Subject: Gas infrared burner for our curing ovens

We build ovens for curing powder coat and drying paint. We need an infrared gas catalytic burner for the oven floor, firing upward at parts on a conveyor. We would take about 5,000 a year. It should be a middle-priced product: cost matters, but a burner that stops the line costs us more.

Each burner should give at least 5.5 kW (gross) from LPG at 2.8 kPa. The glowing strip should be at least 480 x 75 mm and as even as you can make it. There is no fan, compressed air or electric power at the burner. It takes its air from outside the oven, and our fitters must be able to set the air and lock it. Some customers burn natural gas at 2.0 kPa, so changing over should be a small job.

The head sits in an opening of 630 x 145 mm. The complete burner, without its hose, may be 820 mm long and 270 mm high. Our brackets hold it from below with two M8 bolts, 508 mm apart on the long centreline. Please aim for 9 kg, because one fitter lifts it in.

Gas comes through a hose of 8 mm bore. Some ovens have a solenoid valve there instead, so the burner's inlet must be a G1/4 internal thread. We need a quarter-turn hand cock that shows whether it is open. It should turn with less than 0.5 N m, and its stops must stand 3 N m from a heavy hand. With the cock shut, nothing may leak at 15 kPa.

Hooks and small parts fall off the conveyor, so the hot face needs a guard. Fitters light the burner with a hand torch. Worn parts of the hot face must come out from above, with the burner still bolted down. Our oven controls supply the flame supervision.

---

**What the numbers ask for**

LPG gives about 50 MJ/kg gross. I aim for 0.45 kg/h: 0.45 x 50 / 3.6 = 6.3 kW, which leaves room above 5.5 kW. That is about 0.24 m³/h of gas. With some 24 volumes of air and 7% excess, the burner must move 6.3 m³/h of mixture, and only the gas pressure can drive it. The other load cases are heat beside a face at about 850 °C, 3 N m on the cock's stops and 15 kPa in the leak test.

**1. Four plaques make the glowing face**

The mixture burns at the mouths of perforated ceramic plaques with a catalyst coating. Four plaques of 135 x 94 x 13 mm carry 6,300 / (4 x 0.135 x 0.094) = 124 kW/m². Their ported field is about 532 x 84 mm.

- One long plaque loses. A 550 mm iron seat that warms by 150 K grows 0.9 mm. Five gaskets share that at 0.2 mm each, but two end gaskets would take 0.45 mm each. One crack would also scrap the whole face.
- Eight short plaques lose. Each joint leaves a dark band of about 16 mm, and there would be seven instead of three.

Each plaque has 2,071 ports of 1.4 mm, so the four have 12,750 mm² of port area and a cold port speed of 0.14 m/s. The cold quenching distance is about 2 mm, so 1.4 mm ports resist flashback. The material is porous cordierite, C520, entered in the program as plain cordierite, ceramic C410. The coating isn't in the model yet; its catalyst has to be chosen.

**2. Soft edges around brittle ceramic**

Ceramic fibre tape, 3 mm free and squeezed to about 2 mm, lies under and around every plaque. The seat is therefore 550 x 98 x 15 mm. A 6 mm ledge carries the outer edges, and a rib under each joint carries the inner ones. Apart from the ledge's rounded corners, ledge and ribs stay under the plaques' solid margins.

**3. An iron trough that shares out the mixture**

The trough is grey iron with 4.5 mm walls. Folded and welded sheet would be lighter. It would need a welded pipe socket and feet, and its seat could warp in the heat. Aluminium would grow about twice as much as iron around the brittle plaques.

The inside is 66.5 mm below the rim at the middle and about 49 mm at the ends, because less mixture is left to carry there. A 1 mm stainless baffle stands over the inlet and turns the stream toward both ends. Its twelve 4 mm holes feed the middle.

**4. The mixer lies under the head**

A mixer straight below the inlet would make the burner about 475 mm high, against 270 mm allowed. An elbow turns it along the head instead, with its intake beyond the head's end. Two bought nipples join neck, elbow and mixer with 1 1/2 pipe threads.

The mixer is cast in aluminium, because iron would add 1.1 kg. Its nipple is wedged 4.3 mm past hand-tight, which at a taper of 1 in 16 squeezes 0.27 mm of diameter. Warming by 100 K frees only 48 x (23 - 12) x 100 x 10⁻⁶ = 0.05 mm of that.

The nozzle bore is 1.35 mm, or 1.43 mm². At 2.8 kPa the gas leaves at about 54 m/s, so 1.43 x 10⁻⁶ x 54 x 1.9 x 0.85 x 3,600 = 0.45 kg/h. The jet's thrust is only 0.125 g/s x 54 m/s = 6.8 mN, so the passage must waste little. It has a 28 mm throat and a diffuser that opens to 42 mm over 134 mm, 6 degrees included.

**5. Air and gas set from one sleeve**

The nozzle holder is a steel sleeve with an M42 x 2 thread. The air shutter screws along it from shut to a gap of 22 mm, and a locknut jams it. The holder's nose sits in a bridge across the mixer's mouth. One M6 set screw grips its groove, so the hose can point any way. To change gas, the fitter slackens that screw, pulls the holder out with its cock and changes the nozzle. Natural gas needs a bore of about 1.8 mm.

**6. A taper cock whose stops spare the pin**

A brass plug with a 1 in 6 taper is lapped into its body. The spring rate is about 4.8 N/mm; 5.5 mm of squeeze gives 26 N. Even over the plug's full width of 11.3 mm, gas at 15 kPa could push back with only 1.5 N.

A half step in the grip meets a quarter lug on the body at both ends of the 90 degrees. At 3 N m and a 5.5 mm mean radius the force is 545 N on about 12 mm², or 45 MPa. The stop torque bypasses pin and plug. Its one-sided push of 545 N does land on the plug's 7.9 mm stem, at 11 MPa in shear.

**7. Hot sheet that can slide**

The cover and the two screen rails are 1 mm stainless 304. Say the cover runs 550 K above cold and the iron 150 K. At the end screws the difference is 280 x (18 x 550 - 11 x 150) x 10⁻⁶ = 2.3 mm. The slots allow 3 mm. Screws and spacers bottom on 1.2 mm shoulders, so the sheet keeps 0.2 mm of play.

The guard is bought woven wire of 0.8 mm at 5 mm pitch, 12 mm above the plaques. It covers the whole window. Cut short on the cock side to let the torch in, it would leave a strip of about 34 mm open to falling hooks. The torch lights the gas through the meshes instead, whose 4.2 mm openings are wider than the 2 mm quenching distance.

**How each piece is made at 5,000 a year**

- Plenum, in grey iron, and mixer, in aluminium: sand cast round cores, machined and painted. They need draft, fillets, even walls and stock on machined faces.
- Plaques: pressed, fired and dipped in catalyst. The ports must be straight, with 1 mm webs between them.
- Cover, rails and baffle: stamped and bent, one thickness each.
- Holder, shutter, locknut, spacers, nozzle, plug and grip: turned from bar or tube.
- Cock body: hot forged brass with 3 degrees of draft on the flange. Spigot, taper seat and stem bore are cut in one chucking.
- Plug spring: coiled from stainless wire.
- Bought: screen, gasket tape, elbow, nipples, screws, O-rings, washer, circlip, cross pin, sealing ring, hose tail, hose and clamp.

**Order of assembly**

1. Slide the baffle under the middle rib and screw it to its posts.
2. Lay the ledge and rib gaskets and one side gasket. Set joint gaskets and plaques in turn, then tuck in the last two strips.
3. Lay on the cover, then fit eight spacers and four end screws.
4. Weld the screen to its rails and screw them to the spacers.
5. Wedge neck nipple, elbow, long nipple and mixer with jointing paste.
6. Screw the nozzle into the holder, fit the holder, tighten the set screw, and run on shutter and locknut.
7. Build the cock aside, push it into the holder and screw it fast.
8. Fit the hose, leak test, light, and set the air.

**Check against the brief**

- Heat, at least 5.5 kW: 6.3 kW by calculation; to be tested.
- Glowing strip, 480 x 75 mm: met, 532 x 84 mm overall. Three dark bands of about 16 mm remain at the joints. Evenness is to be tested.
- Opening, 630 x 145 mm: met, 570 x 130 mm.
- Whole burner, 820 x 270 mm: met, about 744 mm long and 240 mm high, or 252 mm with the hose tail pointing straight down.
- Mass, 9 kg: missed, 9.4 kg. The head is about 7 kg; the mixer, pipework and cock are the rest. With an iron mixer it would be 10.5 kg. Aluminium grows more than the steel nipple wedged in it, so that joint is to be leak tested hot. Iron gives the plenum a stable seat, but another 0.4 kg must go before release, and thinner plenum walls must give it. How thin the foundry can pour them has to be worked out, and may cost scrap. The model still has the 4.5 mm walls.
- Two M8 at 508 mm, G1/4 inlet and 8 mm hose: met.
- No fan or power: met. Air from outside the oven: met, the intake lies at least 140 mm below the head's rim. Enough air is expected at a gap of 6 to 7 mm; to be tested.
- Air set and locked: met, 0 to 22 mm.
- Natural gas: met as a change of nozzle; the second nozzle has still to be drawn, and its bore is to be tested.
- Cock: quarter turn met, and a slot in the grip shows its position. Torque is estimated at 0.2 to 0.4 N m; to be tested. Stops at 3 N m: 45 MPa at both ends, against a yield of about 120 MPa for soft brass, but the same torque reaches the holder, which the set screw holds by friction; to be tested.
- Tight at 15 kPa: to be tested.
- Guard: met in reach, 536 mm of cloth over a window of 533 mm. The mesh has 4.2 mm openings; the blow of a falling hook is to be tested.
- Lit with a hand torch: through the meshes; lighting that way is to be tested.
- Hot face serviced from above: met, but twelve screws and eight spacers must come out.
- Life on the line: not shown; plaques, catalyst, screen and cock need an endurance test.
- Flame supervision: left to the oven's controls. The burner has no seat for a probe, so you must tell us where yours goes.
- Price: not costed; it has to be worked out for 5,000 a year before release.

Three more points need a hot test. The temperature at the plaques' backs decides the flashback margin. The cover's slots leave 0.5 mm at each side for about 0.45 mm of growth, which spares almost nothing for the places of the holes. The rails have the same 0.5 mm, but the screen welded between them runs hotter and uses that up at about 600 K above cold; beyond that it pushes them against their screws. Cover and rails therefore need slots wider than 6.5 mm, under screw heads that still cover them.

design.py (build123d, millimetres) builds the pieces and their assembly, and ends with product, the parts list, where each made piece names the folder of its shop programs. Its other words: bodies: what moves as one, the first standing still; joins: how the copies of a body hold; joints: a tree, each at 0 in the pose drawn; after: joints that move first; holds_by: the pair that keeps a setting, or hand, or load; flexible: thin and springy; stops: copies that meet at the end of a range; springs: their two ends; order: each copy with the way it comes from, and how far; show: about six seconds of the product at work; stands: false if it is held, hung or bolted down; mounted: what a wall, door or bench holds; tube: a soft hose that may be pinched shut; part_of: the larger machine; yearly: how many are made in a year; spec: the ratings, loads, sizes and flows of such a product. Part 1 of 2:

FILE: design.py
"""Gas infrared burner, 6.3 kW: four ceramic plaques on a cast trough, fed by an outside venturi mixer."""
from math import copysign, cos, hypot, radians, sin, tan

from build123d import *


# Plaques and gaskets; in the head, z = 0 is the rim
PLAQUE_L, PLAQUE_W, PLAQUE_T, PLAQUE_R, PLAQUES = 135, 94, 13, 2, 4
MARGIN, END_MARGIN = 4.5, 6.5  # solid edges, which the cover and the gaskets bear on
PORT_D, PORT_PITCH, FURROWS, RELIEF, PLAQUE_CHAMFER = 1.4, 2.4, 37, 0.4, 0.8
GASKET_T, GASKET_GAP = 3, 2  # fibre, free and squeezed
PLAQUE_PITCH = PLAQUE_L + GASKET_GAP
SEAT_L, SEAT_W = PLAQUES * PLAQUE_PITCH + GASKET_GAP, PLAQUE_W + 2 * GASKET_GAP
SEAT_DEEP, SEAT_R, LEDGE = PLAQUE_T + GASKET_GAP, 4.5, 6
RIB_W, RIB_T = 14, 6  # a rib under each joint, so that a plaque is bedded on all four edges
CHANNEL_W, CHANNEL_L, CHANNEL_DEEP = 10, 65, 1  # the rib's gasket lies in it, level with the ledge's
RIBS = [(PLAQUE_PITCH * (k - PLAQUES / 2), 0) for k in range(1, PLAQUES)]

# Plenum
HEAD_L, RIM_W, RIM_R, RIM_T = 570, 125, 15, 5
WALL, DRAFT, CAST_R = 4.5, 2, 3
CHAMFER = 1  # on rim, seat, feet and neck; wider than the cast outline strays
SEAT_BACK = SEAT_DEEP + WALL
TROUGH_L, TROUGH_W, TROUGH_R = SEAT_L - 2 * LEDGE + 2 * WALL, SEAT_W - 2 * LEDGE + 2 * WALL, 14
TROUGH_DEEP, TROUGH_END, BILGE_R = 71, 51, 11
FOOT_X, FOOT_D, FOOT_DEEP = 254, 32, 92
FOOT_TAP, FOOT_TAP_DEEP = 8, 16  # M8 for the oven's bolts
POST_X, POST_D, POST_DEEP = 40, 12, 42  # posts for the baffle
LUG_D, SCREW_D, SCREW_HOLE, SCREW_TAP_DEEP = 11, 4, 4.5, 12  # M4
END_SCREWS = [(x, y) for x in (-280, 280) for y in (-39, 39)]
RAIL_Y, RAIL_SCREW_X = 55, (-225, -75, 75, 225)
RAIL_SCREWS = [(x, y) for y in (-RAIL_Y, RAIL_Y) for x in RAIL_SCREW_X]
POSTS = [(-POST_X, 0), (POST_X, 0)]
FEET = [(-FOOT_X, 0), (FOOT_X, 0)]

# Pipework: ISO 7 thread 1 1/2; two bought nipples wedge their taper R ends in the parallel Rp sockets of neck, elbow (JIS B 2301) and mixer
PIPE_THREAD, PIPE_PITCH, PIPE_THREAD_L, PIPE_MINOR = 47.803, 2.309, 20, 44.845
PIPE_IN = 17  # hand-tight at 12.7, then wedged about two turns on
PIPE_D, PIPE_BORE, NIPPLE_L, NECK_NIPPLE_L = 48.3, 41.8, 120, 70
ELBOW_A, ELBOW_D, ELBOW_R, ELBOW_BORE, BEAD_D, BEAD_L = 48, 53, 28, 44, 62, 9
AXIS_DEEP = 178  # mixer's axis under the rim
NECK_D, NECK_BORE = 61, 42  # as cast, at the trough; both narrow with the draft
NECK_DEEP = AXIS_DEEP - ELBOW_A - NECK_NIPPLE_L + 2 * PIPE_IN
NECK_L = NECK_DEEP - TROUGH_DEEP + WALL  # threaded right through the trough's floor

# Sheet work
SHEET, BEND_R = 1, 1
EDGE_BREAK = 0.2  # brushed on the cut edges of cover and rails
COVER_W, COVER_LIP = 130, 7
WINDOW_L, WINDOW_W, WINDOW_R, BAR_W = SEAT_L - 2 * (GASKET_GAP + END_MARGIN), 86, 2, 9
SLIT_W, SIDE_SLIT, END_SLIT = 2, 12, 9  # these relieve the hot cover
RAIL_L, RAIL_W, RAIL_LIP = 536, 16, 6
SHOULDER_D, SHOULDER_L = 5.5, 1.2  # screws and spacers bottom on shoulders, and leave cover and rails free to slide
GROWTH, SLOT_W = 3, 6.5  # their slots let them grow 3 at each end and 0.5 at each side
SHOULDER_HEAD_D, SHOULDER_HEAD_T, SHOULDER_THREAD_L = 8.5, 2.4, 6  # DIN 923 M4
MESH_PITCH, MESH_WIRE, MESH_T = 5, 0.8, 1.6  # the weave is drawn flat
MESH_FROM, MESH_TO, MESH_Y = -265, 265, 55  # outermost meshes; they cover the window to both ends, and the torch lights through them
SPACER_D, SPACER_L = 7, 14
SPACER_AF, SPACER_HEX, SPACER_TAP_DEEP = 10, 2, 7  # a thin hexagon at each end: one over the cover, one under the rail
STUD_L, STUD_RELIEF_D, STUD_RELIEF_L = 8, 3, 1.5  # M4 into the rim
BAFFLE_L, BAFFLE_W, BAFFLE_LIP, BAFFLE_ANGLE = 100, 44, 8, 45
BAFFLE_HOLE, BAFFLE_PITCH = 4, 14  # these feed the middle
BAFFLE_HOLES = [(BAFFLE_PITCH * (i - 1.5), BAFFLE_PITCH * (j - 1)) for i in range(4) for j in range(3)]

# Mixer: z = 0 is its mouth, and the gas flows toward +z
MIXER_L, BAND_D, BAND_L, INTAKE_D, INTAKE_L = 238, 72, 20, 70, 52
WAIST_D, WAIST_AT, TUBE_D, COLLAR_AF, COLLAR_L, COLLAR_CHAMFER = 43, 64, 50, 56, 37, 3
PAD_L, PAD_W, PAD_AT, PAD_H = 34, 11, 28, 2.5
MOUTH_D, INTAKE_BORE, THROAT_D, THROAT_AT, THROAT_L, OUTLET_D = 61, 62, 28, 68, 12, 42
BRIDGE_T, BRIDGE_L = 24, 22  # narrowest in the middle, so that the core leaves its box
SET_SCREW_D, SET_SCREW_L, SET_SCREW_HOLE, SET_SCREW_SUNK = 6, 16, 6.6, 10  # M6 along the bridge
UNDERCUT_D, UNDERCUT_L = 48.5, 4  # behind the pipe thread

# Holder, shutter and nozzle
HOLDER_D, HOLDER_PITCH, HOLDER_L = 42, 2, 41  # M42 x 2
HOLDER_CONE = 6  # leads the air into the mouth
NOSE_D, NOSE_L, NOSE_GROOVE_D, NOSE_GROOVE_W = 16, 24, 14, 7  # the set screw grips in the groove, whichever way the hose points
SHUTTER_D, SHUTTER_T, SHUTTER_L, AIR_GAP = 72, 5, 12, 21  # its rim is knurled
NUT_D, NUT_L = 54, 6.5
SPANNER_HOLE, SPANNER_DEEP, SPANNER_TURNS = 3, 3.5, (0, 90, 180, 270)  # for pin spanners on shutter and locknut
JET_D, JET_PITCH, JET_L, JET_RELIEF_D, JET_RELIEF_L = 8, 1, 10, 6.6, 1.5  # M8 x 1
JET_AF, JET_HEX, JET_TIP, JET_TIP_D, JET_CONE_D = 12, 5, 2, 6, 15
JET_FEED, JET_FEED_L, ORIFICE = 4, 14, 1.35  # 0.45 kg/h of LPG at 2.8 kPa
JET_TAP_DEEP = 12

# Gas cock: z = 0 is the face of its flange, and the inlet lies along +x
FLANGE_D, FLANGE_T, EAR_AT, EAR_R, SCREW_SEAT = 24, 7, 16, 7.5, 6.5
BARREL_D, BARREL_L, INLET_AT, INLET_D, INLET_L, SEAT_D, SEAT_T = 16, 22, 11, 18, 24, 20, 4
G14, G14_PITCH, G14_CORE, G14_DEEP, G14_DRILLED = 13.157, 1.337, 11.8, 12.5, 15  # ISO 228 G1/4 port
SPIGOT_D, SPIGOT_L, SOCKET_DEEP, PLAY = 20, 16, 17, 0.06
SEAL_CORD, SEAL_ROOT, SEAL_AT, SEAL_W = 2, 16.8, 4, 2.6  # O-ring 16 x 2
TAPER, RECESS_D, SEAT_FROM, SEAT_TO = 1 / 6, 9.5, -13, -1
PLUG_FROM, PLUG_TO, PLUG_END = -14, -2, 2  # the cone stands out of its seat at the small end and under it at the large one
TAKE_UP, FLOAT, LEAD_IN = 2, 0.5, 1.3  # the plug can sink 2 as it beds in, or stand 0.5 high
RECESS_FROM = PLUG_FROM - TAKE_UP
GAS_WAY, GAS_WAY_AT, PLUG_BORE = 4, -7.5, 5
STEM_D, STEM_END, CENTRE_DEEP = 8, -36.5, 1.8
GLAND_CORD, GLAND_ROOT, GLAND_AT, GLAND_W = 1, 6.4, -19, 1.5  # O-ring 6 x 1
PIN_D, PIN_BORE, CROSS_PIN_AT, CROSS_PIN_L = 2.5, 1.5, -31, 12  # spring pin ISO 8752
PIN_SLOT_W = 2.7  # the grip bears on the barrel and turns the plug by this slot, so a push can't lift the plug
PIN_SLOT_AT = CROSS_PIN_AT + (TAKE_UP - FLOAT) / 2
GRIP_AF, GRIP_L, GRIP_DEEP = 14, 23.5, 17
GRIP_FACE_D, GRIP_CHAMFER = 13.4, 1.2
STOP_L, STEP_L = 4, 4.3  # a quarter of the barrel stands on into a half step in the grip, and stops it both ways
MARK_W, MARK_DEEP = 2, 1.5  # a slot in the grip's end lies along the hose when open, across it when shut
SPRING_D, SPRING_WIRE, SPRING_L, SPRING_FREE, PILOT_D, PILOT_L = 11, 1.2, 10, 15.5, 8.2, 1.5
CHAMBER_D, BACKING_D, BACKING_BORE, BACKING_T = 13, 12, 6.4, 1.6  # the spring bears on a washer behind a circlip
CLIP_GROOVE, CLIP_SLOT, CLIP_T, CLIP_B, CLIP_LUG, CLIP_GAP, CLIP_HOLE = 13.6, 1.1, 1, 1.8, 3.6, 3.6, 1.5  # DIN 472 13 x 1
CLIP_AT = PLUG_END + SPRING_L + BACKING_T
COCK_LEAN, MIXER_LEAN = 45, 65

# Hose tail G1/4 and hose
TAIL_THREAD_L, TAIL_AF, TAIL_HEX, TAIL_L, TAIL_BARB, TAIL_BORE, WASHER_T = 8, 17, 6, 22, 9, 6, 1.5
HOSE_D, HOSE_BORE, HOSE_DROP, HOSE_R, HOSE_TURN, HOSE_RUN = 14, 8, 24, 62, 55, 28  # it runs on to the regulator; only its end is drawn
CLAMP_W, CLAMP_T, CLAMP_AT = 7, 0.6, 6

UP = (Align.CENTER, Align.CENTER, Align.MIN)
DOWN = (Align.CENTER, Align.CENTER, Align.MAX)


def turned(*outline):
    """A solid of revolution about Z, from its half section in (radius, z)."""
    return Solid.revolve(Face(Wire.make_polygon([(r, 0, z) for r, z in outline])), 360, Axis.Z)


def sleeve(d, bore, length):
    return turned((bore / 2, 0), (d / 2, 0), (d / 2, length), (bore / 2, length))


def drafted(top, bottom, d, draft=DRAFT):
    """A cast boss or hole on Z, d across at its top and narrower below."""
    return turned((0, top), (d / 2, top), (d / 2 - (top - bottom) * tan(radians(draft)), bottom), (0, bottom))


def drilled(d, deep):
    """A blind hole from z = 0 down, with the point of a 140 degree drill."""
    return turned((0, 0), (d / 2, 0), (d / 2, -deep), (0, -deep - d / 2 * tan(radians(20))))


def tapped(d, pitch, deep):
    return drilled(d - pitch, deep + 3 * pitch) + drafted(0, -deep, d, draft=0)


def trough(inset=0):
    """The trough's outside, or with an inset its inside: deepest at the inlet."""
    with BuildPart() as body:
        with BuildSketch(Plane.XY.offset(-2 * RIM_T)):
            RectangleRounded(TROUGH_L - 2 * inset, TROUGH_W - 2 * inset, TROUGH_R - inset)
        extrude(amount=-TROUGH_DEEP, taper=DRAFT)
        with BuildSketch(Plane.XZ):
            with BuildLine():
                back = ThreePointArc((-HEAD_L / 2, inset - TROUGH_END), (0, inset - TROUGH_DEEP), (HEAD_L / 2, inset - TROUGH_END))
                Polyline(back @ 1, (HEAD_L / 2, 0), (-HEAD_L / 2, 0), back @ 0)
            make_face()
        extrude(amount=RIM_W, both=True, mode=Mode.INTERSECT)
        fillet(body.faces().sort_by(Axis.Z)[0].edges(), BILGE_R - inset)
    return body.part


def plenum_outside(stock=0):
    """The plenum as a solid, with machining stock on rim, feet and neck."""
    with BuildPart() as body:
        add(trough())
        add(drafted(-TROUGH_END, -NECK_DEEP - stock, NECK_D, draft=1))
        fillet(body.edges(Select.NEW), CAST_R)
        with Locations(*FEET):
            add(drafted(-TROUGH_END + 2 * WALL, -FOOT_DEEP - stock, FOOT_D))
        fillet(body.edges(Select.NEW), CAST_R - 1)
        with BuildSketch(Plane.XY.offset(-RIM_T)):
            RectangleRounded(SEAT_L + 2 * WALL, SEAT_W + 2 * WALL, SEAT_R + WALL)
        extrude(amount=RIM_T - SEAT_BACK, taper=DRAFT)
        fillet(body.edges(Select.NEW), CAST_R)
        with BuildSketch():
            RectangleRounded(HEAD_L, RIM_W, RIM_R)
        extrude(amount=-RIM_T, taper=DRAFT)
        fillet(body.faces().filter_by(Plane.XY).sort_by(Axis.Z)[-2].inner_wires()[0].edges(), CAST_R - 1)
        if stock:
            extrude(body.faces().sort_by(Axis.Z)[-1], stock, taper=-DRAFT)
        with Locations(*RAIL_SCREWS):
            add(drafted(1 - RIM_T, 1 - SEAT_BACK, LUG_D))
        with Locations(*END_SCREWS):
            add(drafted(1 - RIM_T, 1 - SEAT_BACK, LUG_D - 2))
    return body.part


def plenum_room(stock=0):
    """Seat, trough and the neck's bore, less the ribs and the two posts."""
    with BuildPart() as room:
        add(trough(WALL))
        add(drafted(-TROUGH_END, -NECK_DEEP - stock, NECK_BORE, draft=1))
        fillet(room.edges(Select.NEW), CAST_R)
        with BuildSketch(Plane.XZ):
            with Locations(*RIBS):
                RectangleRounded(RIB_W, 2 * (SEAT_DEEP + RIB_T), CAST_R)
        extrude(amount=RIM_W, both=True, mode=Mode.SUBTRACT)
        fillet(room.edges(Select.NEW).filter_by_position(Axis.Z, -TROUGH_END, -2 * RIM_T - 1), CAST_R - 1)
        with BuildSketch(Plane.XY.offset(stock - SEAT_DEEP)):
            RectangleRounded(SEAT_L - 2 * stock, SEAT_W - 2 * stock, SEAT_R)
        extrude(amount=SEAT_DEEP)
        if stock:
            fillet(room.faces().filter_by(Plane.XY).sort_by(Axis.Z)[-2].outer_wire().edges(), CAST_R - 1)
        with Locations(*POSTS):
            add(drafted(stock - POST_DEEP, -TROUGH_DEEP, POST_D, draft=-DRAFT), mode=Mode.SUBTRACT)
        fillet(room.edges(Select.NEW), CAST_R - 1)
    return room.part


def make_plenum():
    with BuildPart() as plenum:
        add(plenum_outside())
        add(plenum_room(), mode=Mode.SUBTRACT)
        neck, feet, *_, rim = plenum.faces().filter_by(Plane.XY).group_by(Axis.Z)
        chamfer(rim.edges() + [edge for end in neck + feet for edge in end.outer_wire().edges()], CHAMFER)
        with BuildSketch(Plane.XY.offset(-SEAT_DEEP)):
            with Locations(*RIBS):
                Rectangle(RIB_W, CHANNEL_L)
                Rectangle(CHANNEL_W, CHANNEL_L, mode=Mode.SUBTRACT)
        extrude(amount=CHANNEL_DEEP)
        add(drafted(-TROUGH_END, -NECK_DEEP, PIPE_THREAD, draft=0), mode=Mode.SUBTRACT)
        with Locations(*END_SCREWS, *RAIL_SCREWS, *[(x, y, -POST_DEEP) for x, y in POSTS]):
            add(tapped(SCREW_D, 0.7, SCREW_TAP_DEEP), mode=Mode.SUBTRACT)
        with Locations(*[Pos(x, y, -FOOT_DEEP) * Rot(X=180) for x, y in FEET]):
            add(tapped(FOOT_TAP, 1.25, FOOT_TAP_DEEP), mode=Mode.SUBTRACT)
    return plenum.part


def make_baffle():
    with BuildPart() as baffle:
        with BuildSketch(Plane.YZ):
            with BuildLine():
                floor = Line((0, SHEET / 2), (BAFFLE_W / 2, SHEET / 2))
                bend = JernArc(floor @ 1, floor % 1, BEND_R + SHEET / 2, BAFFLE_ANGLE)
                PolarLine(bend @ 1, BAFFLE_LIP, BAFFLE_ANGLE)
            trace(line_width=SHEET)
            mirror(about=Plane.YZ)
        extrude(amount=BAFFLE_L / 2, both=True)
        with Locations(*POSTS):
            Hole(SCREW_HOLE / 2)
        with Locations(*BAFFLE_HOLES):
            Hole(BAFFLE_HOLE / 2)
    return baffle.part


def tape(length, width):
    """Ceramic fibre tape, cut to length and drawn at its free thickness."""
    return Box(length, width, GASKET_T)


def make_plaque():
    row = PORT_PITCH * sin(radians(60))
    rows, across = int((PLAQUE_W / 2 - MARGIN - PORT_D / 2) / row), int(PLAQUE_L / PORT_PITCH)
    grid = [(PORT_PITCH * (i - j / 2), row * j) for j in range(-rows, rows + 1) for i in range(-across, across)]
    ports = [Wire.make_circle(PORT_D / 2, Plane((x, y, -1))) for x, y in grid if abs(x) < PLAQUE_L / 2 - END_MARGIN - PORT_D / 2]
    with BuildPart() as plaque:
        with BuildSketch():
            RectangleRounded(PLAQUE_L, PLAQUE_W, PLAQUE_R)
        extrude(amount=PLAQUE_T)
        chamfer(plaque.faces().sort_by(Axis.Z)[0].edges(), PLAQUE_CHAMFER)
        with BuildSketch(Plane.XY.offset(PLAQUE_T)):  # every port opens on the edge of a slanted furrow, which steadies its flame
            with Locations((PORT_PITCH / 2, 0)), GridLocations(2 * PORT_PITCH, 0, FURROWS, 1):
                Rectangle(row, 2 * PLAQUE_W, rotation=30)
            Rectangle(PLAQUE_L - 2 * END_MARGIN, (2 * rows + 1) * row, mode=Mode.INTERSECT)
        extrude(amount=-RELIEF, mode=Mode.SUBTRACT)
        extrude(Face(Wire.make_rect(2 * PLAQUE_L, 2 * PLAQUE_W, Plane((0, 0, -1))), ports), PLAQUE_T + 2, dir=(0, 0, 1), mode=Mode.INTERSECT)
    return plaque.part


def cover_windows():
    """Each window's left and right end."""
    return list(zip([-WINDOW_L / 2] + [x + BAR_W / 2 for x, _ in RIBS], [x - BAR_W / 2 for x, _ in RIBS] + [WINDOW_L / 2]))


def slots(screws):
    """Middles of the slots, which reach from each screw toward the middle of the head."""
    return [(x - copysign(GROWTH / 2, x), y) for x, y in screws]


def cut_edges(sheet):
    """Where the cut faces of a sheet piece meet its two sides."""
    across = sheet.edges().filter_by(lambda edge: abs(edge.length - SHEET) < 0.001)
    return [edge for face in sheet.faces() if any(edge in across for edge in face.edges()) for edge in face.edges() if edge not in across]


def make_cover():
    with BuildPart() as cover:
        with BuildSketch(Plane.YZ):
            with BuildLine():
                y = (COVER_W - SHEET) / 2
                FilletPolyline((-y, SHEET - COVER_LIP), (-y, SHEET / 2), (y, SHEET / 2), (y, SHEET - COVER_LIP), radius=BEND_R + SHEET / 2)
            trace(line_width=SHEET)
        extrude(amount=RAIL_L / 2, both=True)
        with BuildSketch():
            RectangleRounded(HEAD_L, RIM_W, RIM_R)
        extrude(amount=SHEET)
        with BuildSketch():
            for left, right in cover_windows():
                with Locations(((left + right) / 2, 0)):
                    RectangleRounded(right - left, WINDOW_W, WINDOW_R)
            with GridLocations(0, RIM_W, 1, 2):
                SlotOverall(2 * SIDE_SLIT, SLIT_W, rotation=90)
            with GridLocations(HEAD_L, 0, 2, 1):
                SlotOverall(2 * END_SLIT, SLIT_W)
            with Locations(*slots(END_SCREWS + RAIL_SCREWS)):
                SlotCenterToCenter(GROWTH, SLOT_W)
        extrude(amount=COVER_LIP, both=True, mode=Mode.SUBTRACT)
        chamfer(cut_edges(cover), EDGE_BREAK)
    return cover.part


def make_screen_rail():
    with BuildPart() as rail:
        with BuildSketch(Plane.YZ):
            with BuildLine():
                y = (RAIL_W - SHEET) / 2
                FilletPolyline((-RAIL_W / 2, SHEET / 2), (y, SHEET / 2), (y, RAIL_LIP), radius=BEND_R + SHEET / 2)
            trace(line_width=SHEET)
        extrude(amount=RAIL_L / 2, both=True)
        with BuildSketch():
            with Locations(*slots([(x, 0) for x in RAIL_SCREW_X])):
                SlotCenterToCenter(GROWTH, SLOT_W)
        extrude(amount=SHEET, mode=Mode.SUBTRACT)
        chamfer(cut_edges(rail), EDGE_BREAK)
    return rail.part


def make_spacer():
    """z = 0 is the shoulder that bottoms on the rim."""
    r, foot, top = SCREW_D / 2, SHOULDER_L + SPACER_HEX, SPACER_L - SPACER_HEX
    with BuildPart() as spacer:
        with BuildSketch(Plane.XY.offset(SHOULDER_L)):
            RegularPolygon(SPACER_AF / 2, 6, major_radius=False)
        extrude(amount=SPACER_L - SHOULDER_L)
        add(turned((SPACER_D / 2, foot), (SPACER_AF, foot), (SPACER_AF, top), (SPACER_D / 2, top)), mode=Mode.SUBTRACT)
        add(turned((0, -STUD_L), (r - 0.5, -STUD_L), (r, 0.5 - STUD_L), (r, -STUD_RELIEF_L), (STUD_RELIEF_D / 2, -STUD_RELIEF_L), (STUD_RELIEF_D / 2, 0),
                   (SHOULDER_D / 2, 0), (SHOULDER_D / 2, SHOULDER_L), (0, SHOULDER_L)))
        with Locations((0, 0, SPACER_L)):
            add(tapped(SCREW_D, 0.7, SPACER_TAP_DEEP), mode=Mode.SUBTRACT)
    return spacer.part


def make_screen():
    """Wire cloth; its long edges are welded under the rails, and notched four meshes by two to clear the spacers."""
    gap, rim = MESH_PITCH - MESH_WIRE, MESH_PITCH + MESH_WIRE
    notches = [(x - copysign(MESH_PITCH / 2, x), y) for x, y in RAIL_SCREWS]
    cells = [(x, y) for x in range(MESH_FROM, MESH_TO + 1, MESH_PITCH) for y in range(-MESH_Y, MESH_Y + 1, MESH_PITCH)]
    holes = [Wire.make_rect(gap, gap, Plane((x, y, 0))) for x, y in cells if all(max(abs(x - a), abs(y - b)) > 1.5 * MESH_PITCH for a, b in notches)]
    with BuildSketch() as cloth:
        with Locations(((MESH_FROM + MESH_TO) / 2, 0)):
            Rectangle(MESH_TO - MESH_FROM + rim, 2 * MESH_Y + rim)
        with Locations(*notches):
            Rectangle(gap + 3 * MESH_PITCH, gap + 2 * MESH_PITCH, mode=Mode.SUBTRACT)
    with BuildPart() as screen:
        extrude(Face(cloth.wire(), holes), MESH_T, dir=(0, 0, 1))
    return screen.part


def mixer_outside(stock=0):
    collar_at = MIXER_L - COLLAR_L
    with BuildPart() as body:
        with BuildSketch(Plane.XY.offset(collar_at)):
            RegularPolygon(COLLAR_AF / 2, 8, major_radius=False)
        extrude(amount=COLLAR_L + stock)
        r, end = COLLAR_AF / 2 - 0.5, MIXER_L + stock
        add(turned((0, collar_at), (r, collar_at), (r + COLLAR_CHAMFER, collar_at + COLLAR_CHAMFER), (r + COLLAR_CHAMFER, end - COLLAR_CHAMFER), (r, end), (0, end)), mode=Mode.INTERSECT)
        with BuildSketch(Plane.XZ) as half:
            Polygon((0, -stock), (BAND_D / 2, -stock), (BAND_D / 2, BAND_L), (INTAKE_D / 2, BAND_L + 2), (INTAKE_D / 2, INTAKE_L), (WAIST_D / 2, WAIST_AT),
                    (TUBE_D / 2, collar_at - COLLAR_CHAMFER), (r, collar_at), (0, collar_at), align=None)
            fillet([v for v in half.vertices() if v.Y in (INTAKE_L, WAIST_AT, collar_at - COLLAR_CHAMFER)], WALL)
        revolve(axis=Axis.Z)
        with BuildSketch(Plane.YZ.offset(INTAKE_D / 2 - 1)):
            with Locations((0, PAD_AT)):
                SlotOverall(PAD_L, PAD_W, rotation=90)
        extrude(amount=PAD_H + 1, taper=20)
    return body.part


def mixer_passage(stock=0):
    """Two windows beside the bridge that carries the holder, then intake, throat and diffuser."""
    with BuildPart() as passage:
        with BuildSketch(Plane.XZ) as half:
            Polygon((0, BRIDGE_L), (INTAKE_BORE / 2, BRIDGE_L), (INTAKE_BORE / 2, INTAKE_L - WALL), (THROAT_D / 2, THROAT_AT), (THROAT_D / 2, THROAT_AT + THROAT_L),
                    (OUTLET_D / 2, MIXER_L - PIPE_THREAD_L - UNDERCUT_L), (OUTLET_D / 2, MIXER_L + stock), (0, MIXER_L + stock), align=None)
            fillet([v for v in half.vertices() if v.Y in (INTAKE_L - WALL, THROAT_AT)], 12)
        revolve(axis=Axis.Z)
        with BuildSketch(Plane.XY.offset(-stock)) as mouth:
            Circle(MOUTH_D / 2)
            x, y, wide = BAND_D / 2, BRIDGE_T / 2, BRIDGE_T / 2 + BAND_D / 2 * tan(radians(1))
            Polygon((0, -y), (x, -wide), (x, wide), (0, y), (-x, wide), (-x, -wide), align=None, mode=Mode.SUBTRACT)
            fillet([v for v in mouth.vertices() if abs(v.X) > 1], CAST_R)
        extrude(amount=BRIDGE_L + stock)
    return passage.part


SET_SCREW = Pos(Z=BRIDGE_L / 2) * Rot(Y=-90)  # z runs outward along the bridge


def make_mixer():
    with BuildPart() as mixer:
        add(mixer_outside())
        add(mixer_passage(), mode=Mode.SUBTRACT)
        Cylinder(NOSE_D / 2, BRIDGE_L, align=UP, mode=Mode.SUBTRACT)
        with Locations(SET_SCREW):
            Cylinder(SET_SCREW_D / 2, BAND_D / 2, align=UP, mode=Mode.SUBTRACT)
        with Locations(SET_SCREW * Pos(Z=BAND_D / 2)):
            add(drilled(SET_SCREW_HOLE, SET_SCREW_SUNK), mode=Mode.SUBTRACT)
        with Locations((0, 0, MIXER_L)):
            Cylinder(PIPE_THREAD / 2, PIPE_THREAD_L, align=DOWN, mode=Mode.SUBTRACT)
        with Locations((0, 0, MIXER_L - PIPE_THREAD_L)):
            Cylinder(UNDERCUT_D / 2, UNDERCUT_L, align=DOWN, mode=Mode.SUBTRACT)
    return mixer.part


def make_nozzle_holder():
    """z = 0 is the face that the cock bears on."""
    r, nose, groove, tip = HOLDER_D / 2, (NOSE_D - PLAY) / 2, HOLDER_L + BRIDGE_L / 2, HOLDER_L + NOSE_L
    with BuildPart() as holder:
        add(turned((SPIGOT_D / 2 + 0.5, 0), (r - 1.5, 0), (r, 1.5), (r, HOLDER_L - HOLDER_CONE), (r - HOLDER_CONE, HOLDER_L), (nose, HOLDER_L), (nose, tip - 1), (nose - 1, tip),
                   (JET_D / 2, tip), (JET_D / 2, tip - JET_TAP_DEEP), ((JET_D - JET_PITCH) / 2, tip - JET_TAP_DEEP),
                   ((JET_D - JET_PITCH) / 2, SOCKET_DEEP), (SPIGOT_D / 2, SOCKET_DEEP), (SPIGOT_D / 2, 1.5)))
        with Locations((0, 0, groove - NOSE_GROOVE_W / 2)):
            add(sleeve(NOSE_D, NOSE_GROOVE_D, NOSE_GROOVE_W), mode=Mode.SUBTRACT)
        with Locations(Pos(-EAR_AT, 0) * Rot(X=180)):
            add(tapped(SCREW_D, 0.7, SCREW_TAP_DEEP), mode=Mode.SUBTRACT)
    return holder.part


def spanner_holes(end):
    """Their mouths, z outward, round a ring that ends at that height."""
    return [Rot(Z=turn) * Pos(NUT_D / 2, 0, end + NUT_L / 2) * Rot(Y=90) for turn in SPANNER_TURNS]


def make_air_shutter():
    """z = 0 is the face that closes the intake."""
    with BuildPart() as shutter:
        Cylinder(SHUTTER_D / 2, SHUTTER_T, align=DOWN)
        chamfer(shutter.edges().filter_by(GeomType.CIRCLE), 0.5)
        Cylinder(NUT_D / 2, SHUTTER_L, align=DOWN)
        fillet(shutter.edges(Select.NEW).sort_by(Axis.Z)[0], 0.8)
        Hole(HOLDER_D / 2)
        with Locations(*spanner_holes(-SHUTTER_L)):
            add(drilled(SPANNER_HOLE, SPANNER_DEEP), mode=Mode.SUBTRACT)
    return shutter.part


def make_locknut():
    with BuildPart() as nut:
        Cylinder(NUT_D / 2, NUT_L, align=DOWN)
        chamfer(nut.edges().filter_by(GeomType.CIRCLE), 0.5)
        Hole(HOLDER_D / 2)
        with Locations(*spanner_holes(-NUT_L)):
            add(drilled(SPANNER_HOLE, SPANNER_DEEP), mode=Mode.SUBTRACT)
    return nut.part


def make_nozzle():
    """z = 0 is the shoulder that seals on the holder."""
    with BuildPart() as nozzle:
        add(turned((0, -JET_L), (JET_D / 2 - 0.7, -JET_L), (JET_D / 2, 0.7 - JET_L), (JET_D / 2, -JET_RELIEF_L), (JET_RELIEF_D / 2, -JET_RELIEF_L), (JET_RELIEF_D / 2, 0),
                   (JET_CONE_D / 2, 0), (JET_CONE_D / 2, JET_HEX - 0.5), (JET_TIP_D / 2, JET_HEX + JET_TIP), (0, JET_HEX + JET_TIP)))
        with BuildSketch():
            RegularPolygon(JET_AF / 2, 6, major_radius=False)
        extrude(amount=2 * JET_L, both=True, mode=Mode.INTERSECT)
        with Locations(Pos(Z=-JET_L) * Rot(X=180)):
            add(drilled(JET_FEED, JET_FEED_L), mode=Mode.SUBTRACT)
        Hole(ORIFICE / 2)
    return nozzle.part


def plug_radius(z):
    return (RECESS_D + TAPER * (z - SEAT_FROM)) / 2


INLET = Pos(INLET_L, 0, -INLET_AT) * Rot(Y=90)  # the port's seat, z outward


def cock_forging(stock=0):
    with BuildPart() as forging:
        with BuildSketch():
            Circle(FLANGE_D / 2)
            with Locations((-EAR_AT, 0)):
                Circle(EAR_R)
            make_hull()
        extrude(amount=-FLANGE_T - 1)
        if stock:
            extrude(forging.faces().sort_by(Axis.Z)[-1], stock + 1)
        with BuildSketch(Plane.YZ):  # the flange's faces lean 3 degrees from the parting
            y, lean = FLANGE_D / 2 + 1, (FLANGE_D / 2 + 1) * tan(radians(3))
            Polygon((0, -FLANGE_T), (y, lean - FLANGE_T), (y, stock), (0, stock + lean * bool(stock)), (-y, stock), (-y, lean - FLANGE_T), align=None)
        extrude(amount=2 * FLANGE_D, both=True, mode=Mode.INTERSECT)
        Cylinder(BARREL_D / 2, BARREL_L + STOP_L, align=DOWN)
        with BuildSketch(Plane.XZ):
            with BuildLine():
                r, z = INLET_D / 2, -INLET_AT
                dome = CenterArc((0, z), r, 90, 90)
                Polyline(dome @ 1, (INLET_L, z), (INLET_L, z + SEAT_D / 2), (INLET_L - SEAT_T, z + SEAT_D / 2), (INLET_L - SEAT_T - 1, z + r), dome @ 0)
            make_face()
        revolve(axis=Axis((0, 0, -INLET_AT), (1, 0, 0)))
    return forging.part


def make_cock_body():
    r = (SPIGOT_D - PLAY) / 2
    with BuildPart() as body:
        add(cock_forging())
        add(turned((0, 0), (r, 0), (r, SEAL_AT - SEAL_W / 2), (SEAL_ROOT / 2, SEAL_AT - SEAL_W / 2), (SEAL_ROOT / 2, SEAL_AT + SEAL_W / 2), (r, SEAL_AT + SEAL_W / 2),
                   (r, SPIGOT_L - 0.5), (r - 0.5, SPIGOT_L), (0, SPIGOT_L)))
        add(turned((0, -BARREL_L - STOP_L), (STEM_D / 2, -BARREL_L - STOP_L), (STEM_D / 2, RECESS_FROM - LEAD_IN), (RECESS_D / 2, RECESS_FROM), (RECESS_D / 2, SEAT_FROM),
                   (plug_radius(SEAT_TO), SEAT_TO), (CHAMBER_D / 2, SEAT_TO), (CHAMBER_D / 2, SPIGOT_L), (0, SPIGOT_L)), mode=Mode.SUBTRACT)
        with Locations((0, 0, CLIP_AT + CLIP_T)):
            Cylinder(CLIP_GROOVE / 2, CLIP_SLOT, align=DOWN, mode=Mode.SUBTRACT)
        with BuildSketch(Plane.XY.offset(-BARREL_L)):
            Circle(BARREL_D)
            Rectangle(BARREL_D, BARREL_D, align=(Align.MAX, Align.MIN), mode=Mode.SUBTRACT)  # the stop
        extrude(amount=-STOP_L, mode=Mode.SUBTRACT)
        with Locations(INLET):
            Cylinder(G14 / 2, G14_DEEP, align=DOWN, mode=Mode.SUBTRACT)
            Cylinder(G14_CORE / 2, G14_DRILLED, align=DOWN, mode=Mode.SUBTRACT)
        with Locations(Pos(Z=GAS_WAY_AT) * Rot(Y=90)):
            Cylinder(GAS_WAY / 2, INLET_L - G14_DEEP, align=UP, mode=Mode.SUBTRACT)
        with Locations(Pos(-EAR_AT, 0, -FLANGE_T) * Rot(X=180)):
            CounterBoreHole(SCREW_HOLE / 2, SCREW_D, FLANGE_T - SCREW_SEAT)
    return body.part


def make_plug():
    stem, head, top = (STEM_D - PLAY) / 2, plug_radius(PLUG_TO), PLUG_END + PILOT_L
    with BuildPart() as plug:
        add(turned((0, STEM_END + CENTRE_DEEP), (CENTRE_DEEP * tan(radians(30)), STEM_END), (stem - 0.5, STEM_END), (stem, STEM_END + 0.5),
                   (stem, GLAND_AT - GLAND_W / 2), (GLAND_ROOT / 2, GLAND_AT - GLAND_W / 2), (GLAND_ROOT / 2, GLAND_AT + GLAND_W / 2), (stem, GLAND_AT + GLAND_W / 2),
                   (stem, PLUG_FROM), (plug_radius(PLUG_FROM), PLUG_FROM), (head, PLUG_TO), (head, PLUG_END), (PILOT_D / 2, PLUG_END), (PILOT_D / 2, top), (0, top)))
        with Locations((0, 0, top)):
            add(drilled(PLUG_BORE, top - GAS_WAY_AT + GAS_WAY / 2), mode=Mode.SUBTRACT)
        with BuildSketch(Plane.YZ):
            with Locations((0, GAS_WAY_AT)):
                Circle(GAS_WAY / 2)  # right through, so that the plug works either way round
            with Locations((0, PIN_SLOT_AT)):
                SlotCenterToCenter(TAKE_UP + FLOAT, PIN_SLOT_W, rotation=90)
        extrude(amount=head, both=True, mode=Mode.SUBTRACT)
    return plug.part


def make_grip():
    """z = 0 is the face that bears on the barrel."""
    with BuildPart() as grip:
        with BuildSketch():
            RegularPolygon(GRIP_AF / 2, 6, major_radius=False)
        extrude(amount=-GRIP_L)
        r = GRIP_FACE_D / 2
        add(turned((0, 0), (r, 0), (r + 2, -GRIP_CHAMFER), (r + 2, GRIP_CHAMFER - GRIP_L), (r, -GRIP_L), (0, -GRIP_L)), mode=Mode.INTERSECT)
        add(drilled(STEM_D, GRIP_DEEP), mode=Mode.SUBTRACT)
        Box(GRIP_AF, GRIP_AF, STEP_L, align=(Align.MIN, Align.CENTER, Align.MAX), mode=Mode.SUBTRACT)
        with Locations((0, 0, -GRIP_L)):
            Box(MARK_W, GRIP_AF, MARK_DEEP, align=UP, mode=Mode.SUBTRACT)
        with Locations(Pos(Z=CROSS_PIN_AT + BARREL_L) * Rot(X=90)):
            Hole(PIN_D / 2)
    return grip.part


def make_circlip():
    r = CLIP_GROOVE / 2
    with BuildPart() as clip:
        with BuildSketch():
            Circle(r)
            with Locations((0, -0.2 * CLIP_B)):
                Circle(r - 0.8 * CLIP_B, mode=Mode.SUBTRACT)
            with Locations((0, -r)):
                Rectangle(CLIP_GAP + 4 * CLIP_HOLE, 2 * CLIP_LUG)
                Rectangle(CLIP_GAP, 2 * r, mode=Mode.SUBTRACT)
            Circle(r, mode=Mode.INTERSECT)
            with Locations(*[(side * (CLIP_GAP + 1.5 * CLIP_HOLE) / 2, CLIP_LUG - 0.8 * CLIP_HOLE - r) for side in (-1, 1)]):
                Circle(CLIP_HOLE / 2, mode=Mode.SUBTRACT)
        extrude(amount=CLIP_T)
    return clip.part


def make_plug_spring():
    return sleeve(SPRING_D, SPRING_D - 2 * SPRING_WIRE, SPRING_L)


def make_elbow():
    """The axes cross at the origin; one socket looks up, the other toward -x."""
    with BuildPart() as elbow:
        with BuildLine() as way:
            FilletPolyline((0, 0, ELBOW_A), (0, 0, 0), (-ELBOW_A, 0, 0), radius=ELBOW_R)
        with BuildSketch(Plane.XY.offset(ELBOW_A)):
            Circle(ELBOW_D / 2)
            Circle(ELBOW_BORE / 2, mode=Mode.SUBTRACT)
        sweep(path=way.line)
        bead = sleeve(BEAD_D, PIPE_D, BEAD_L)
        with Locations(Pos(Z=ELBOW_A) * Rot(X=180), Pos(X=-ELBOW_A) * Rot(Y=90)):
            add(bead.fillet(3, bead.edges().filter_by(GeomType.CIRCLE).sort_by(SortBy.RADIUS)[-2:]))
            Cylinder(PIPE_THREAD / 2, PIPE_THREAD_L - 1, align=UP, mode=Mode.SUBTRACT)
    return elbow.part


def nipple(length):
    """Its ends taper 1 in 16; like every thread they are drawn plain"""
    r, end = PIPE_THREAD / 2, length - PIPE_THREAD_L
    return turned((PIPE_BORE / 2, 0), (r, 0), (r, PIPE_THREAD_L), (PIPE_D / 2, PIPE_THREAD_L), (PIPE_D / 2, end), (r, end), (r, length), (PIPE_BORE / 2, length))


def make_hose_tail():
    """z = 0 is the underside of its hexagon."""
    barb = TAIL_L / 5
    with BuildPart() as tail:
        with BuildSketch():
            RegularPolygon(TAIL_AF / 2, 6, major_radius=False)
        extrude(amount=TAIL_HEX)
        Cylinder(G14 / 2, TAIL_THREAD_L, align=DOWN)
        Cylinder(HOSE_BORE / 2, TAIL_HEX + barb, align=UP)
        with Locations(*[(0, 0, TAIL_HEX + k * barb) for k in range(1, 5)]):
            Cone(TAIL_BARB / 2, HOSE_BORE / 2 - 0.1, barb, align=UP)
        Hole(TAIL_BORE / 2)
    return tail.part


def make_hose():
    with BuildPart() as hose:
        with BuildLine(Plane.XZ) as way:
            drop = Line((0, 0), (0, HOSE_DROP))
            bend = JernArc(drop @ 1, drop % 1, HOSE_R, -HOSE_TURN)
            PolarLine(bend @ 1, HOSE_RUN, 90 - HOSE_TURN)
        with BuildSketch():
            Circle(HOSE_D / 2)
            Circle(HOSE_BORE / 2, mode=Mode.SUBTRACT)
        sweep(path=way.line)
    return hose.part


def make_hose_clamp():
    with BuildPart() as clamp:
        with BuildSketch():
            Circle(HOSE_D / 2 + CLAMP_T - 0.3)
            with Locations((0, HOSE_D / 2 + 1)):
                RectangleRounded(5, 3, 0.8)  # the pinched ear
            Circle(HOSE_D / 2 - 0.3, mode=Mode.SUBTRACT)
        extrude(amount=CLAMP_W)
    return clamp.part


def socketed(blank, af, deep):
    with BuildPart() as part:
        add(blank)
        with BuildSketch(Plane.XY.offset(blank.bounding_box().max.Z)):
            RegularPolygon(af / 2, 6, major_radius=False)
        extrude(amount=-deep, mode=Mode.SUBTRACT)
    return part.part


def screw(length):
    """ISO 7380 M4."""
    with BuildPart() as part:
        with BuildSketch(Plane.XZ):
            with BuildLine():
                Polyline((1.55, 2.2), (0, 2.2), (0, -length), (1.55, -length), (2, 0.5 - length), (2, 0), (3.8, 0), (3.8, 0.35))
                RadiusArc((1.55, 2.2), (3.8, 0.35), 4.2)
            make_face()
        revolve(axis=Axis.Z)
    return socketed(part.part, 2.5, 1.3)


def make_shoulder_screw():
    """z = 0 is the face of its shoulder."""
    r, head, top = SCREW_D / 2, SHOULDER_HEAD_D / 2, SHOULDER_L + SHOULDER_HEAD_T
    blank = turned((0, -SHOULDER_THREAD_L), (r - 0.5, -SHOULDER_THREAD_L), (r, 0.5 - SHOULDER_THREAD_L), (r, 0), (SHOULDER_D / 2, 0), (SHOULDER_D / 2, SHOULDER_L),
                   (head, SHOULDER_L), (head, top), (0, top))
    return socketed(blank.fillet(1, blank.faces().sort_by(Axis.Z)[-1].edges()), 2.5, 1.8)


def make_set_screw():
    r = SET_SCREW_D / 2
    return socketed(turned((0, -SET_SCREW_L), (r - 0.6, -SET_SCREW_L), (r, 0.6 - SET_SCREW_L), (r, 0), (0, 0)), 3, 3.5)


def o_ring(root, cord):
    """As stretched on the root of its groove."""
    return Torus((root + cord) / 2, cord / 2)

HOSE_REACH = INLET_L + WASHER_T + TAIL_HEX + HOSE_DROP + HOSE_R * sin(radians(HOSE_TURN)) + HOSE_RUN * cos(radians(HOSE_TURN))
AXIS_Z = (HOSE_REACH + HOSE_D / 2 * hypot(1, sin(radians(HOSE_TURN)))) * cos(radians(COCK_LEAN))
HEAD = Pos(Z=AXIS_Z + AXIS_DEEP)
NIPPLE = Pos(PIPE_IN - ELBOW_A - NIPPLE_L, 0, AXIS_Z) * Rot(Y=90)
MOUTH = NIPPLE * Pos(Z=PIPE_IN - MIXER_L)
MIXER = MOUTH * Rot(Z=-90 - MIXER_LEAN)
COCK = MOUTH * Pos(Z=-HOLDER_L) * Rot(Z=-COCK_LEAN)
SHUTTER = COCK * Pos(Z=HOLDER_L - AIR_GAP)
TAIL = COCK * INLET * Pos(Z=WASHER_T)
HOSE = TAIL * Pos(Z=TAIL_HEX)

if __name__ == "__main__":
    plaque, rail, spacer = make_plaque(), make_screen_rail(), make_spacer()
    side_gasket, joint_gasket = tape(SEAT_L - 2 * GASKET_GAP, PLAQUE_T), tape(PLAQUE_W, PLAQUE_T)
    ledge_gasket, end_gasket = tape(SEAT_L - 1.5 * LEDGE, LEDGE), tape(LEDGE, SEAT_W - 1.5 * LEDGE)  # each butts on the side of the next
    rib_gasket, short_screw, shoulder_screw = tape(CHANNEL_W, SEAT_W - 2 * LEDGE), screw(8), make_shoulder_screw()
    bed = HEAD * Pos(Z=GASKET_GAP / 2 - SEAT_DEEP)
    assembly = Compound(children=[
        HEAD * make_plenum(),  # Plenum-1
        HEAD * Pos(Z=-POST_DEEP) * make_baffle(),  # Baffle-1
        *[HEAD * Pos(x, y, SHEET - POST_DEEP) * short_screw for x, y in POSTS],  # Baffle screw
        *[bed * Pos(side * LEDGE / 4, side * (SEAT_W - LEDGE) / 2) * ledge_gasket for side in (-1, 1)],  # Ledge gasket
        *[bed * Pos(side * (SEAT_L - LEDGE) / 2, -side * LEDGE / 4) * end_gasket for side in (-1, 1)],  # Ledge end gasket
        *[bed * Pos(x, y) * rib_gasket for x, y in RIBS],  # Rib gasket
        *[HEAD * Pos(0, side * (SEAT_W - GASKET_GAP) / 2, -PLAQUE_T / 2) * Rot(X=90) * side_gasket for side in (-1, 1)],  # Side gasket
        *[HEAD * Pos(PLAQUE_PITCH * (k - PLAQUES / 2), 0, -PLAQUE_T / 2) * Rot(Z=90) * Rot(X=90) * joint_gasket for k in range(PLAQUES + 1)],  # Joint gasket
        *[HEAD * Pos(PLAQUE_PITCH * (k - (PLAQUES - 1) / 2), 0, -PLAQUE_T) * plaque for k in range(PLAQUES)],  # Plaque
        HEAD * make_cover(),  # Cover-1
        *[HEAD * Pos(x, y) * shoulder_screw for x, y in END_SCREWS],  # Cover screw
        *[HEAD * Pos(x, y) * spacer for x, y in RAIL_SCREWS],  # Spacer
        HEAD * Pos(Z=SPACER_L - MESH_T) * make_screen(),  # Screen-1
        *[HEAD * Rot(Z=turn) * Pos(0, RAIL_Y, SPACER_L) * rail for turn in (180, 0)],  # Screen rail
        *[HEAD * Pos(x, y, SPACER_L) * shoulder_screw for x, y in RAIL_SCREWS],  # Rail screw
        Pos(Z=AXIS_Z + ELBOW_A - PIPE_IN) * nipple(NECK_NIPPLE_L),  # Neck nipple-1
        Pos(Z=AXIS_Z) * make_elbow(),  # Elbow-1
        NIPPLE * nipple(NIPPLE_L),  # Pipe nipple-1
        MIXER * make_mixer(),  # Mixer-1
        COCK * make_nozzle_holder(),  # Nozzle holder-1
        MIXER * SET_SCREW * Pos(Z=NOSE_GROOVE_D / 2 + SET_SCREW_L) * make_set_screw(),  # Set screw-1
        COCK * Pos(Z=HOLDER_L + NOSE_L) * make_nozzle(),  # Nozzle-1
        SHUTTER * make_air_shutter(),  # Air shutter-1
        SHUTTER * Pos(Z=-SHUTTER_L) * make_locknut(),  # Locknut-1
        COCK * make_cock_body(),  # Cock body-1
        COCK * make_plug(),  # Plug-1
        COCK * Pos(Z=PLUG_END) * make_plug_spring(),  # Plug spring-1
        COCK * Pos(Z=PLUG_END + SPRING_L) * sleeve(BACKING_D, BACKING_BORE, BACKING_T),  # Backing washer-1
        COCK * Pos(Z=CLIP_AT) * make_circlip(),  # Circlip-1
        COCK * Pos(Z=-BARREL_L) * Rot(Z=90) * make_grip(),  # Grip-1
        COCK * Pos(-CROSS_PIN_L / 2, 0, CROSS_PIN_AT) * Rot(Y=90) * sleeve(PIN_D, PIN_BORE, CROSS_PIN_L),  # Cross pin-1
        COCK * Pos(Z=GLAND_AT) * o_ring(GLAND_ROOT, GLAND_CORD),  # Stem O-ring-1
        COCK * Pos(Z=SEAL_AT) * o_ring(SEAL_ROOT, SEAL_CORD),  # Spigot O-ring-1
        COCK * Pos(-EAR_AT, 0, -SCREW_SEAT) * Rot(X=180) * screw(16),  # Cock screw-1
        COCK * INLET * sleeve(18, 14.2, WASHER_T),  # Sealing ring-1
        TAIL * make_hose_tail(),  # Hose tail-1
        HOSE * make_hose(),  # Hose-1
        HOSE * Pos(Z=CLAMP_AT) * make_hose_clamp(),  # Hose clamp-1
    ])


def spot(place, x=0, y=0, z=0):
    return list((place * Pos(x, y, z)).position)


def copies(name, count):
    return [f"{name}-{k + 1}" for k in range(count)]


def thread(male, d, pitch, start, end):
    return {"male": male, "d": d, "pitch": pitch, "from": [0, 0, start], "to": [0, 0, end]}


def bought_nipple(length, grams):
    return {"bought": f"barrel nipple, taper R 1 1/2 at both ends, {length} long, EN 10241", "material": "mild steel S235", "finish": "black paint", "grams": grams,
            "threads": [thread(True, PIPE_THREAD, PIPE_PITCH, 0, PIPE_THREAD_L), thread(True, PIPE_THREAD, PIPE_PITCH, length, length - PIPE_THREAD_L)]}


def put(names, way, travel):
    return {"put": names if isinstance(names, list) else [names], "from": way, "travel": travel}


ABOVE, BELOW, LEFT, RIGHT = [0, 0, 1], [0, 0, -1], [-1, 0, 0], [1, 0, 0]
INLET_WAY = [0, -sin(radians(COCK_LEAN)), -cos(radians(COCK_LEAN))]
SET_SCREW_WAY = list((MIXER * SET_SCREW).z_axis.direction)
STAINLESS = {"material": "stainless steel 304", "finish": "stainless steel"}
TINTED = {"material": "stainless steel 304", "finish": "#5a3229 stainless steel"}
FIBRE = {"material": "ceramic fibre felt", "finish": "white"}
SHOULDER_SCREW = {"bought": "shoulder screw DIN 923 M4, shoulder 5.5 x 1.2, hexagon socket, A2", "grams": 1.8, **STAINLESS, "threads": [thread(True, SCREW_D, 0.7, 0, -SHOULDER_THREAD_L)]}
TURNS = 360 / HOLDER_PITCH  # degrees for each mm of the shutter
NUT_ROOM = HOLDER_L - AIR_GAP - SHUTTER_L - NUT_L

product = {
    "name": "Gas infrared burner, 6.3 kW",
    "yearly": 5000,
    "part_of": "curing oven",
    "stands": False,
    "mounted": ["Plenum-1"],
    "pieces": {
        # The paint on plenum and mixer is a heat-resisting silicone
        "Plenum": {"folder": "plenum", "material": "cast iron", "finish": "black paint", "threads": [thread(False, PIPE_THREAD, PIPE_PITCH, -NECK_DEEP, NECK_L - NECK_DEEP)]},
        "Baffle": {"folder": "baffle", **STAINLESS},
        "Plaque": {"folder": "plaque", "material": "ceramic C410", "finish": "#ffe45c ceramic"},
        "Cover": {"folder": "cover", **TINTED},
        "Screen rail": {"folder": "screen_rail", **TINTED},
        "Spacer": {"folder": "spacer", **TINTED, "material": "stainless steel 303",
                   "threads": [thread(True, SCREW_D, 0.7, -STUD_RELIEF_L, -STUD_L), thread(False, SCREW_D, 0.7, SPACER_L, SPACER_L - SPACER_TAP_DEEP)]},
        "Mixer": {"folder": "mixer", "material": "aluminium A356", "finish": "black paint", "threads": [thread(False, PIPE_THREAD, PIPE_PITCH, MIXER_L, MIXER_L - PIPE_THREAD_L)]},
        "Nozzle holder": {"folder": "nozzle_holder", "material": "free-cutting steel 11SMnPb30", "finish": "zinc steel",
                          "threads": [thread(True, HOLDER_D, HOLDER_PITCH, 0, HOLDER_L - HOLDER_CONE), thread(False, JET_D, JET_PITCH, HOLDER_L + NOSE_L, HOLDER_L + NOSE_L - JET_TAP_DEEP)]},
        "Nozzle": {"folder": "nozzle", "material": "brass C360", "finish": "brass", "threads": [thread(True, JET_D, JET_PITCH, -JET_RELIEF_L, -JET_L)]},
        "Air shutter": {"folder": "air_shutter", "material": "structural steel S355", "finish": "blackened steel", "threads": [thread(False, HOLDER_D, HOLDER_PITCH, 0, -SHUTTER_L)]},
        "Locknut": {"folder": "locknut", "material": "structural steel S355", "finish": "blackened steel", "threads": [thread(False, HOLDER_D, HOLDER_PITCH, 0, -NUT_L)]},
        "Cock body": {"folder": "cock_body", "material": "brass CW617N", "finish": "brass"},
        "Plug": {"folder": "plug", "material": "brass C360", "finish": "brass"},  # lapped with its own body, and greased on fitting
        "Grip": {"folder": "grip", "material": "brass C360", "finish": "brass"},
        "Plug spring": {"folder": "plug_spring", **STAINLESS},
        "Screen": {"bought": "woven wire cloth, heat-resisting 310, pitch 5, wire 0.8, cut to 536 x 116 with eight notches", "material": "stainless steel 310", "finish": "#f0902c stainless steel", "grams": 103},
        "Ledge gasket": {"bought": "ceramic fibre tape 6 x 3, 1260 C, 541 long", "grams": 2, **FIBRE},
        "Ledge end gasket": {"bought": "ceramic fibre tape 6 x 3, 1260 C, 89 long", "grams": 0.3, **FIBRE},
        "Rib gasket": {"bought": "ceramic fibre tape 10 x 3, 1260 C, 86 long", "grams": 0.5, **FIBRE},
        "Side gasket": {"bought": "ceramic fibre tape 13 x 3, 1260 C, 546 long", "grams": 4.3, **FIBRE},
        "Joint gasket": {"bought": "ceramic fibre tape 13 x 3, 1260 C, 94 long", "grams": 0.7, **FIBRE},
        "Baffle screw": {"bought": "ISO7380 M4x8", **STAINLESS},
        "Cover screw": SHOULDER_SCREW,
        "Rail screw": SHOULDER_SCREW,
        "Set screw": {"bought": "ISO4026 M6x16", "material": "steel", "finish": "blackened steel"},
        "Cock screw": {"bought": "ISO7380 M4x16", "material": "steel", "finish": "#c9b25a zinc steel"},
        "Elbow": {"bought": "malleable iron elbow 90 degrees, Rp 1 1/2, beaded", "material": "malleable iron", "finish": "black paint", "grams": 450,
                  "threads": [thread(False, PIPE_THREAD, PIPE_PITCH, ELBOW_A, ELBOW_A - PIPE_THREAD_L + 1),
                              {"male": False, "d": PIPE_THREAD, "pitch": PIPE_PITCH, "from": [-ELBOW_A, 0, 0], "to": [PIPE_THREAD_L - 1 - ELBOW_A, 0, 0]}]},
        "Neck nipple": bought_nipple(NECK_NIPPLE_L, 220),
        "Pipe nipple": bought_nipple(NIPPLE_L, 400),
        "Cross pin": {"bought": "slotted spring pin ISO 8752 2.5 x 12, heavy duty, 4.38 kN", "grams": 0.3, "material": "spring steel", "finish": "oiled spring steel", "flexible": True},
        "Backing washer": {"bought": "ISO7089 M6", **STAINLESS},
        "Circlip": {"bought": "bore circlip DIN 472 13 x 1, groove 13.6 x 1.1", "material": "spring steel", "finish": "blackened spring steel", "grams": 0.4},
        "Stem O-ring": {"bought": "ORING 6x1", "material": "rubber FKM"},
        "Spigot O-ring": {"bought": "ORING 16x2", "material": "rubber FKM"},
        "Sealing ring": {"bought": "flat sealing ring DIN 7603 14 x 18 x 1.5, copper, for M14", "material": "copper, annealed", "finish": "copper", "grams": 1.3},
        "Hose tail": {"bought": "hose barb fitting G1/4, hose 8 mm, straight, brass", "material": "brass", "finish": "brass", "grams": 23, "threads": [thread(True, G14, G14_PITCH, 0, -TAIL_THREAD_L)]},
        "Hose": {"bought": "low-pressure LPG hose 8 x 14", "material": "rubber NBR", "finish": "#6f7565 rubber", "grams": 15, "tube": HOSE_D},
        "Hose clamp": {"bought": "stepless ear clamp 13.2 to 15.7, band 7 x 0.6", "grams": 2, **STAINLESS},
    },
    "bodies": {"frame": [], "plug": ["Plug-1", "Grip-1", "Cross pin-1", "Stem O-ring-1"], "shutter": ["Air shutter-1"], "locknut": ["Locknut-1"]},
    "joins": [["Cross pin-1", "Grip-1", "press"], ["Circlip-1", "Cock body-1", "snap"],
              *[["Screen-1", rail, "weld"] for rail in copies("Screen rail", 2)],  # the cross wires' ends are resistance-welded; the long wires slide in the weave
              ["Hose-1", "Hose tail-1", "press"], ["Hose clamp-1", "Hose-1", "clamp"]],  # the hose is stretched over the barbs
    "joints": [
        {"name": "cock", "type": "hinge", "on": "frame", "moves": "plug", "at": spot(COCK), "axis": RIGHT, "range": [0, 90], "holds_by": ["Plug-1", "Cock body-1"]},  # open at 0
        {"name": "air", "type": "screw", "on": "frame", "moves": "shutter", "at": spot(SHUTTER), "axis": RIGHT, "pitch": HOLDER_PITCH, "range": [-NUT_ROOM * TURNS, AIR_GAP * TURNS],
         "after": {"lock": -NUT_ROOM * TURNS}, "holds_by": ["Locknut-1", "Air shutter-1"]},
        {"name": "lock", "type": "screw", "on": "frame", "moves": "locknut", "at": spot(SHUTTER), "axis": RIGHT, "pitch": HOLDER_PITCH, "range": [-NUT_ROOM * TURNS, AIR_GAP * TURNS],
         "after": {"air": AIR_GAP * TURNS}},
    ],
